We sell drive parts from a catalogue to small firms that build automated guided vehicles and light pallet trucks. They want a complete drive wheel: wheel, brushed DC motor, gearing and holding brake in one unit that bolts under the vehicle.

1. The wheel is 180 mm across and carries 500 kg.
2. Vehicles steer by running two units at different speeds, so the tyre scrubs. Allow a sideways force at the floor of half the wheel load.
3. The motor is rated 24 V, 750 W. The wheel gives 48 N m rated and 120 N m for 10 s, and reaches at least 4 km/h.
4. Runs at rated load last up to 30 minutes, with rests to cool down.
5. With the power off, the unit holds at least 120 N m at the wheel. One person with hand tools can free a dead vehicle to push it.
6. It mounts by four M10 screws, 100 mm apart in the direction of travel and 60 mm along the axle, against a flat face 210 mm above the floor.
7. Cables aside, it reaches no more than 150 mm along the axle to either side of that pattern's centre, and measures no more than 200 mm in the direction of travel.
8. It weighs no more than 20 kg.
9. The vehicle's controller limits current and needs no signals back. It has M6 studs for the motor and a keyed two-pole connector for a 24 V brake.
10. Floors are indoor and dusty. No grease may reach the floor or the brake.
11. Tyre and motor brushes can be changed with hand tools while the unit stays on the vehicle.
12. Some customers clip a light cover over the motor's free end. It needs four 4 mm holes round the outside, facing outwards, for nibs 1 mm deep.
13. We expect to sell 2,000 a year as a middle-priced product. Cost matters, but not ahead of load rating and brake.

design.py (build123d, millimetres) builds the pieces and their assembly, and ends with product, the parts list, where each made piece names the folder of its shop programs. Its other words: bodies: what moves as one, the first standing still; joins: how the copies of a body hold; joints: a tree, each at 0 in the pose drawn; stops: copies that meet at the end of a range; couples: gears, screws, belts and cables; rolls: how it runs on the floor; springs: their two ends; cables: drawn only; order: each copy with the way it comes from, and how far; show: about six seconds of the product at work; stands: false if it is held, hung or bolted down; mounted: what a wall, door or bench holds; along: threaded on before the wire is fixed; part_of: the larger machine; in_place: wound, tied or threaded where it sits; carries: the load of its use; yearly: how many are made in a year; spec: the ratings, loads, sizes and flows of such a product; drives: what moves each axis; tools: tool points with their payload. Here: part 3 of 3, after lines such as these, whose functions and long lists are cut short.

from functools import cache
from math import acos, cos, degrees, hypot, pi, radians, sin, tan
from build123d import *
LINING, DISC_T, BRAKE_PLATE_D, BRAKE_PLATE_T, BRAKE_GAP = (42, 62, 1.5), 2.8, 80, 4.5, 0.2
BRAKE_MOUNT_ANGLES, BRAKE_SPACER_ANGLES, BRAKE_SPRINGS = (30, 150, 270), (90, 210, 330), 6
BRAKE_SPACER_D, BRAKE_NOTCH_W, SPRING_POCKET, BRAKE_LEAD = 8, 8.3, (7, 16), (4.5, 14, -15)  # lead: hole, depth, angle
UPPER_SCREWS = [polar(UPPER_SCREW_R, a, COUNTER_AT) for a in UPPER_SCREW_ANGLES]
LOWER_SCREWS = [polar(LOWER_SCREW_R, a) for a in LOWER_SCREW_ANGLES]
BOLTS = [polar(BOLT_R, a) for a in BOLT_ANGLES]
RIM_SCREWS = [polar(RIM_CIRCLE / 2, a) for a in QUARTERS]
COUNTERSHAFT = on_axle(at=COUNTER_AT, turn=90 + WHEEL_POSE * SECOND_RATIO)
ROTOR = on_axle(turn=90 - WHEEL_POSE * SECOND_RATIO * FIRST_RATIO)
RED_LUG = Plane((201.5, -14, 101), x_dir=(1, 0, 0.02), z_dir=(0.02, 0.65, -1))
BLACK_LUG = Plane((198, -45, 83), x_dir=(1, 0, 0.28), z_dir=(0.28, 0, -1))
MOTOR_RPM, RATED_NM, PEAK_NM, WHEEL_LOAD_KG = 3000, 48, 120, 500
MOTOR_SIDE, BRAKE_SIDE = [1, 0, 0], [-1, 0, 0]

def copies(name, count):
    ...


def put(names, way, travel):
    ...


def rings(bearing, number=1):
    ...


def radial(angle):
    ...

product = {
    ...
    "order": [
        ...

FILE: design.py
        {"group": "countershaft", "steps": [
            {"put": ["Countershaft-1"]},
            put(rings("Countershaft"), BRAKE_SIDE, 52),
            put("Gear spacer-1", BRAKE_SIDE, 34),
            put("Gear key-1", COUNTERSHAFT.x_axis.direction, 10),
            put("First gear-1", BRAKE_SIDE, 26),
            put(rings("Cover"), BRAKE_SIDE, 12)]},
        {"group": "cover", "steps": [{"put": ["Gearbox cover-1"]}, put("Cover seal-1", MOTOR_SIDE, 14), put("Cover wave washer-1", MOTOR_SIDE, 14)]},
        {"group": "friction disc", "steps": [{"put": ["Brake disc-1"]}, put("Brake lining-1", MOTOR_SIDE, 5), put("Brake lining-2", BRAKE_SIDE, 5)]},
        {"group": "brake", "steps": [
            {"put": ["Brake body-1"]},
            put("Brake coil-1", MOTOR_SIDE, 20),
            put("Brake grommet-1", radial(BRAKE_LEAD[2]), 10),
            put(copies("Brake spring", BRAKE_SPRINGS), MOTOR_SIDE, 20),
            put(copies("Brake shim", 6), MOTOR_SIDE, 10),
            put(copies("Brake spacer", 6), MOTOR_SIDE, 10),
            put("Brake armature-1", MOTOR_SIDE, 14),
            put("@friction disc", MOTOR_SIDE, 10),
            put("Brake end plate-1", MOTOR_SIDE, 10),
            put(copies("End plate screw", 3), MOTOR_SIDE, 28)]},
        {"group": "axle", "steps": [{"put": ["@motor"]}, put("Inner shim-1", BRAKE_SIDE, 140), put("@hub", BRAKE_SIDE, 145)]},
        {"put": ["Main housing-1"]},
        put("Wear sleeve-1", MOTOR_SIDE, 100),
        put("@axle", MOTOR_SIDE, 170),
        put(copies("Lock washer", len(BOLTS)), BRAKE_SIDE, 28),
        put(copies("Motor bolt", len(BOLTS)), BRAKE_SIDE, 80),
        put("@countershaft", BRAKE_SIDE, 95),
        put(copies("Dowel", 2), BRAKE_SIDE, 15),
        put("Cover gasket-1", BRAKE_SIDE, 45),
        put("@cover", BRAKE_SIDE, 45),
        put(copies("Cover washer", len(UPPER_SCREWS)), BRAKE_SIDE, 10),
        put(copies("Cover screw", len(UPPER_SCREWS)) + copies("Short cover screw", len(LOWER_SCREWS)), BRAKE_SIDE, 30),
        put("Hub key-1", ROTOR.x_axis.direction, 10),
        put("Brake hub-1", BRAKE_SIDE, 25),
        put("Circlip-1", BRAKE_SIDE, 6),
        put("@brake", BRAKE_SIDE, 30),
        put(copies("Brake screw", 3), BRAKE_SIDE, 52),
        put("Dust band-1", BRAKE_SIDE, 40),
        put(["Bore plug-1", *copies("Release plug", 2)], BRAKE_SIDE, 10),
        put("Outer shim-1", MOTOR_SIDE, 120),
        put("@tyre", MOTOR_SIDE, 180),
        put(copies("Rim screw", len(RIM_SCREWS)), MOTOR_SIDE, 32),
        put(copies("Ring lug", 2), (0, 0, -1), 20),
        *[put(f"Lug sleeve-{k + 1}", -end.z_dir, 12) for k, end in enumerate((RED_LUG, BLACK_LUG))],
        put("Brake plug-1", (0, 1, 0), 20),
    ],
    "rolls": {"along": [0, -1, 0], "wheels": [["wheel", "Tread-1"]], "driven_by": "wheel"},
    "show": [
        {"move": {"brake": BRAKE_GAP}, "seconds": 0.4},
        {"move": {"wheel": 270}, "seconds": 2.6},
        {"move": {"wheel": 0}, "seconds": 2.6},
        {"move": {"brake": 0}, "seconds": 0.4},
    ],
    "stands": False,
    "mounted": ["Main housing-1"],
    "part_of": "automated guided vehicle",
    "carries": [{"on": ["Tread-1"], "newtons": round(9.81 * WHEEL_LOAD_KG), "way": [0, 0, 1]}],
    "spec": {
        "grams": 16000,
        "volts": 24, "watts": 750,
        "mates": [["Main housing-1", "M10"]],
        "loads": [{"joint": "wheel", "newton_metres": RATED_NM}],
    },
}
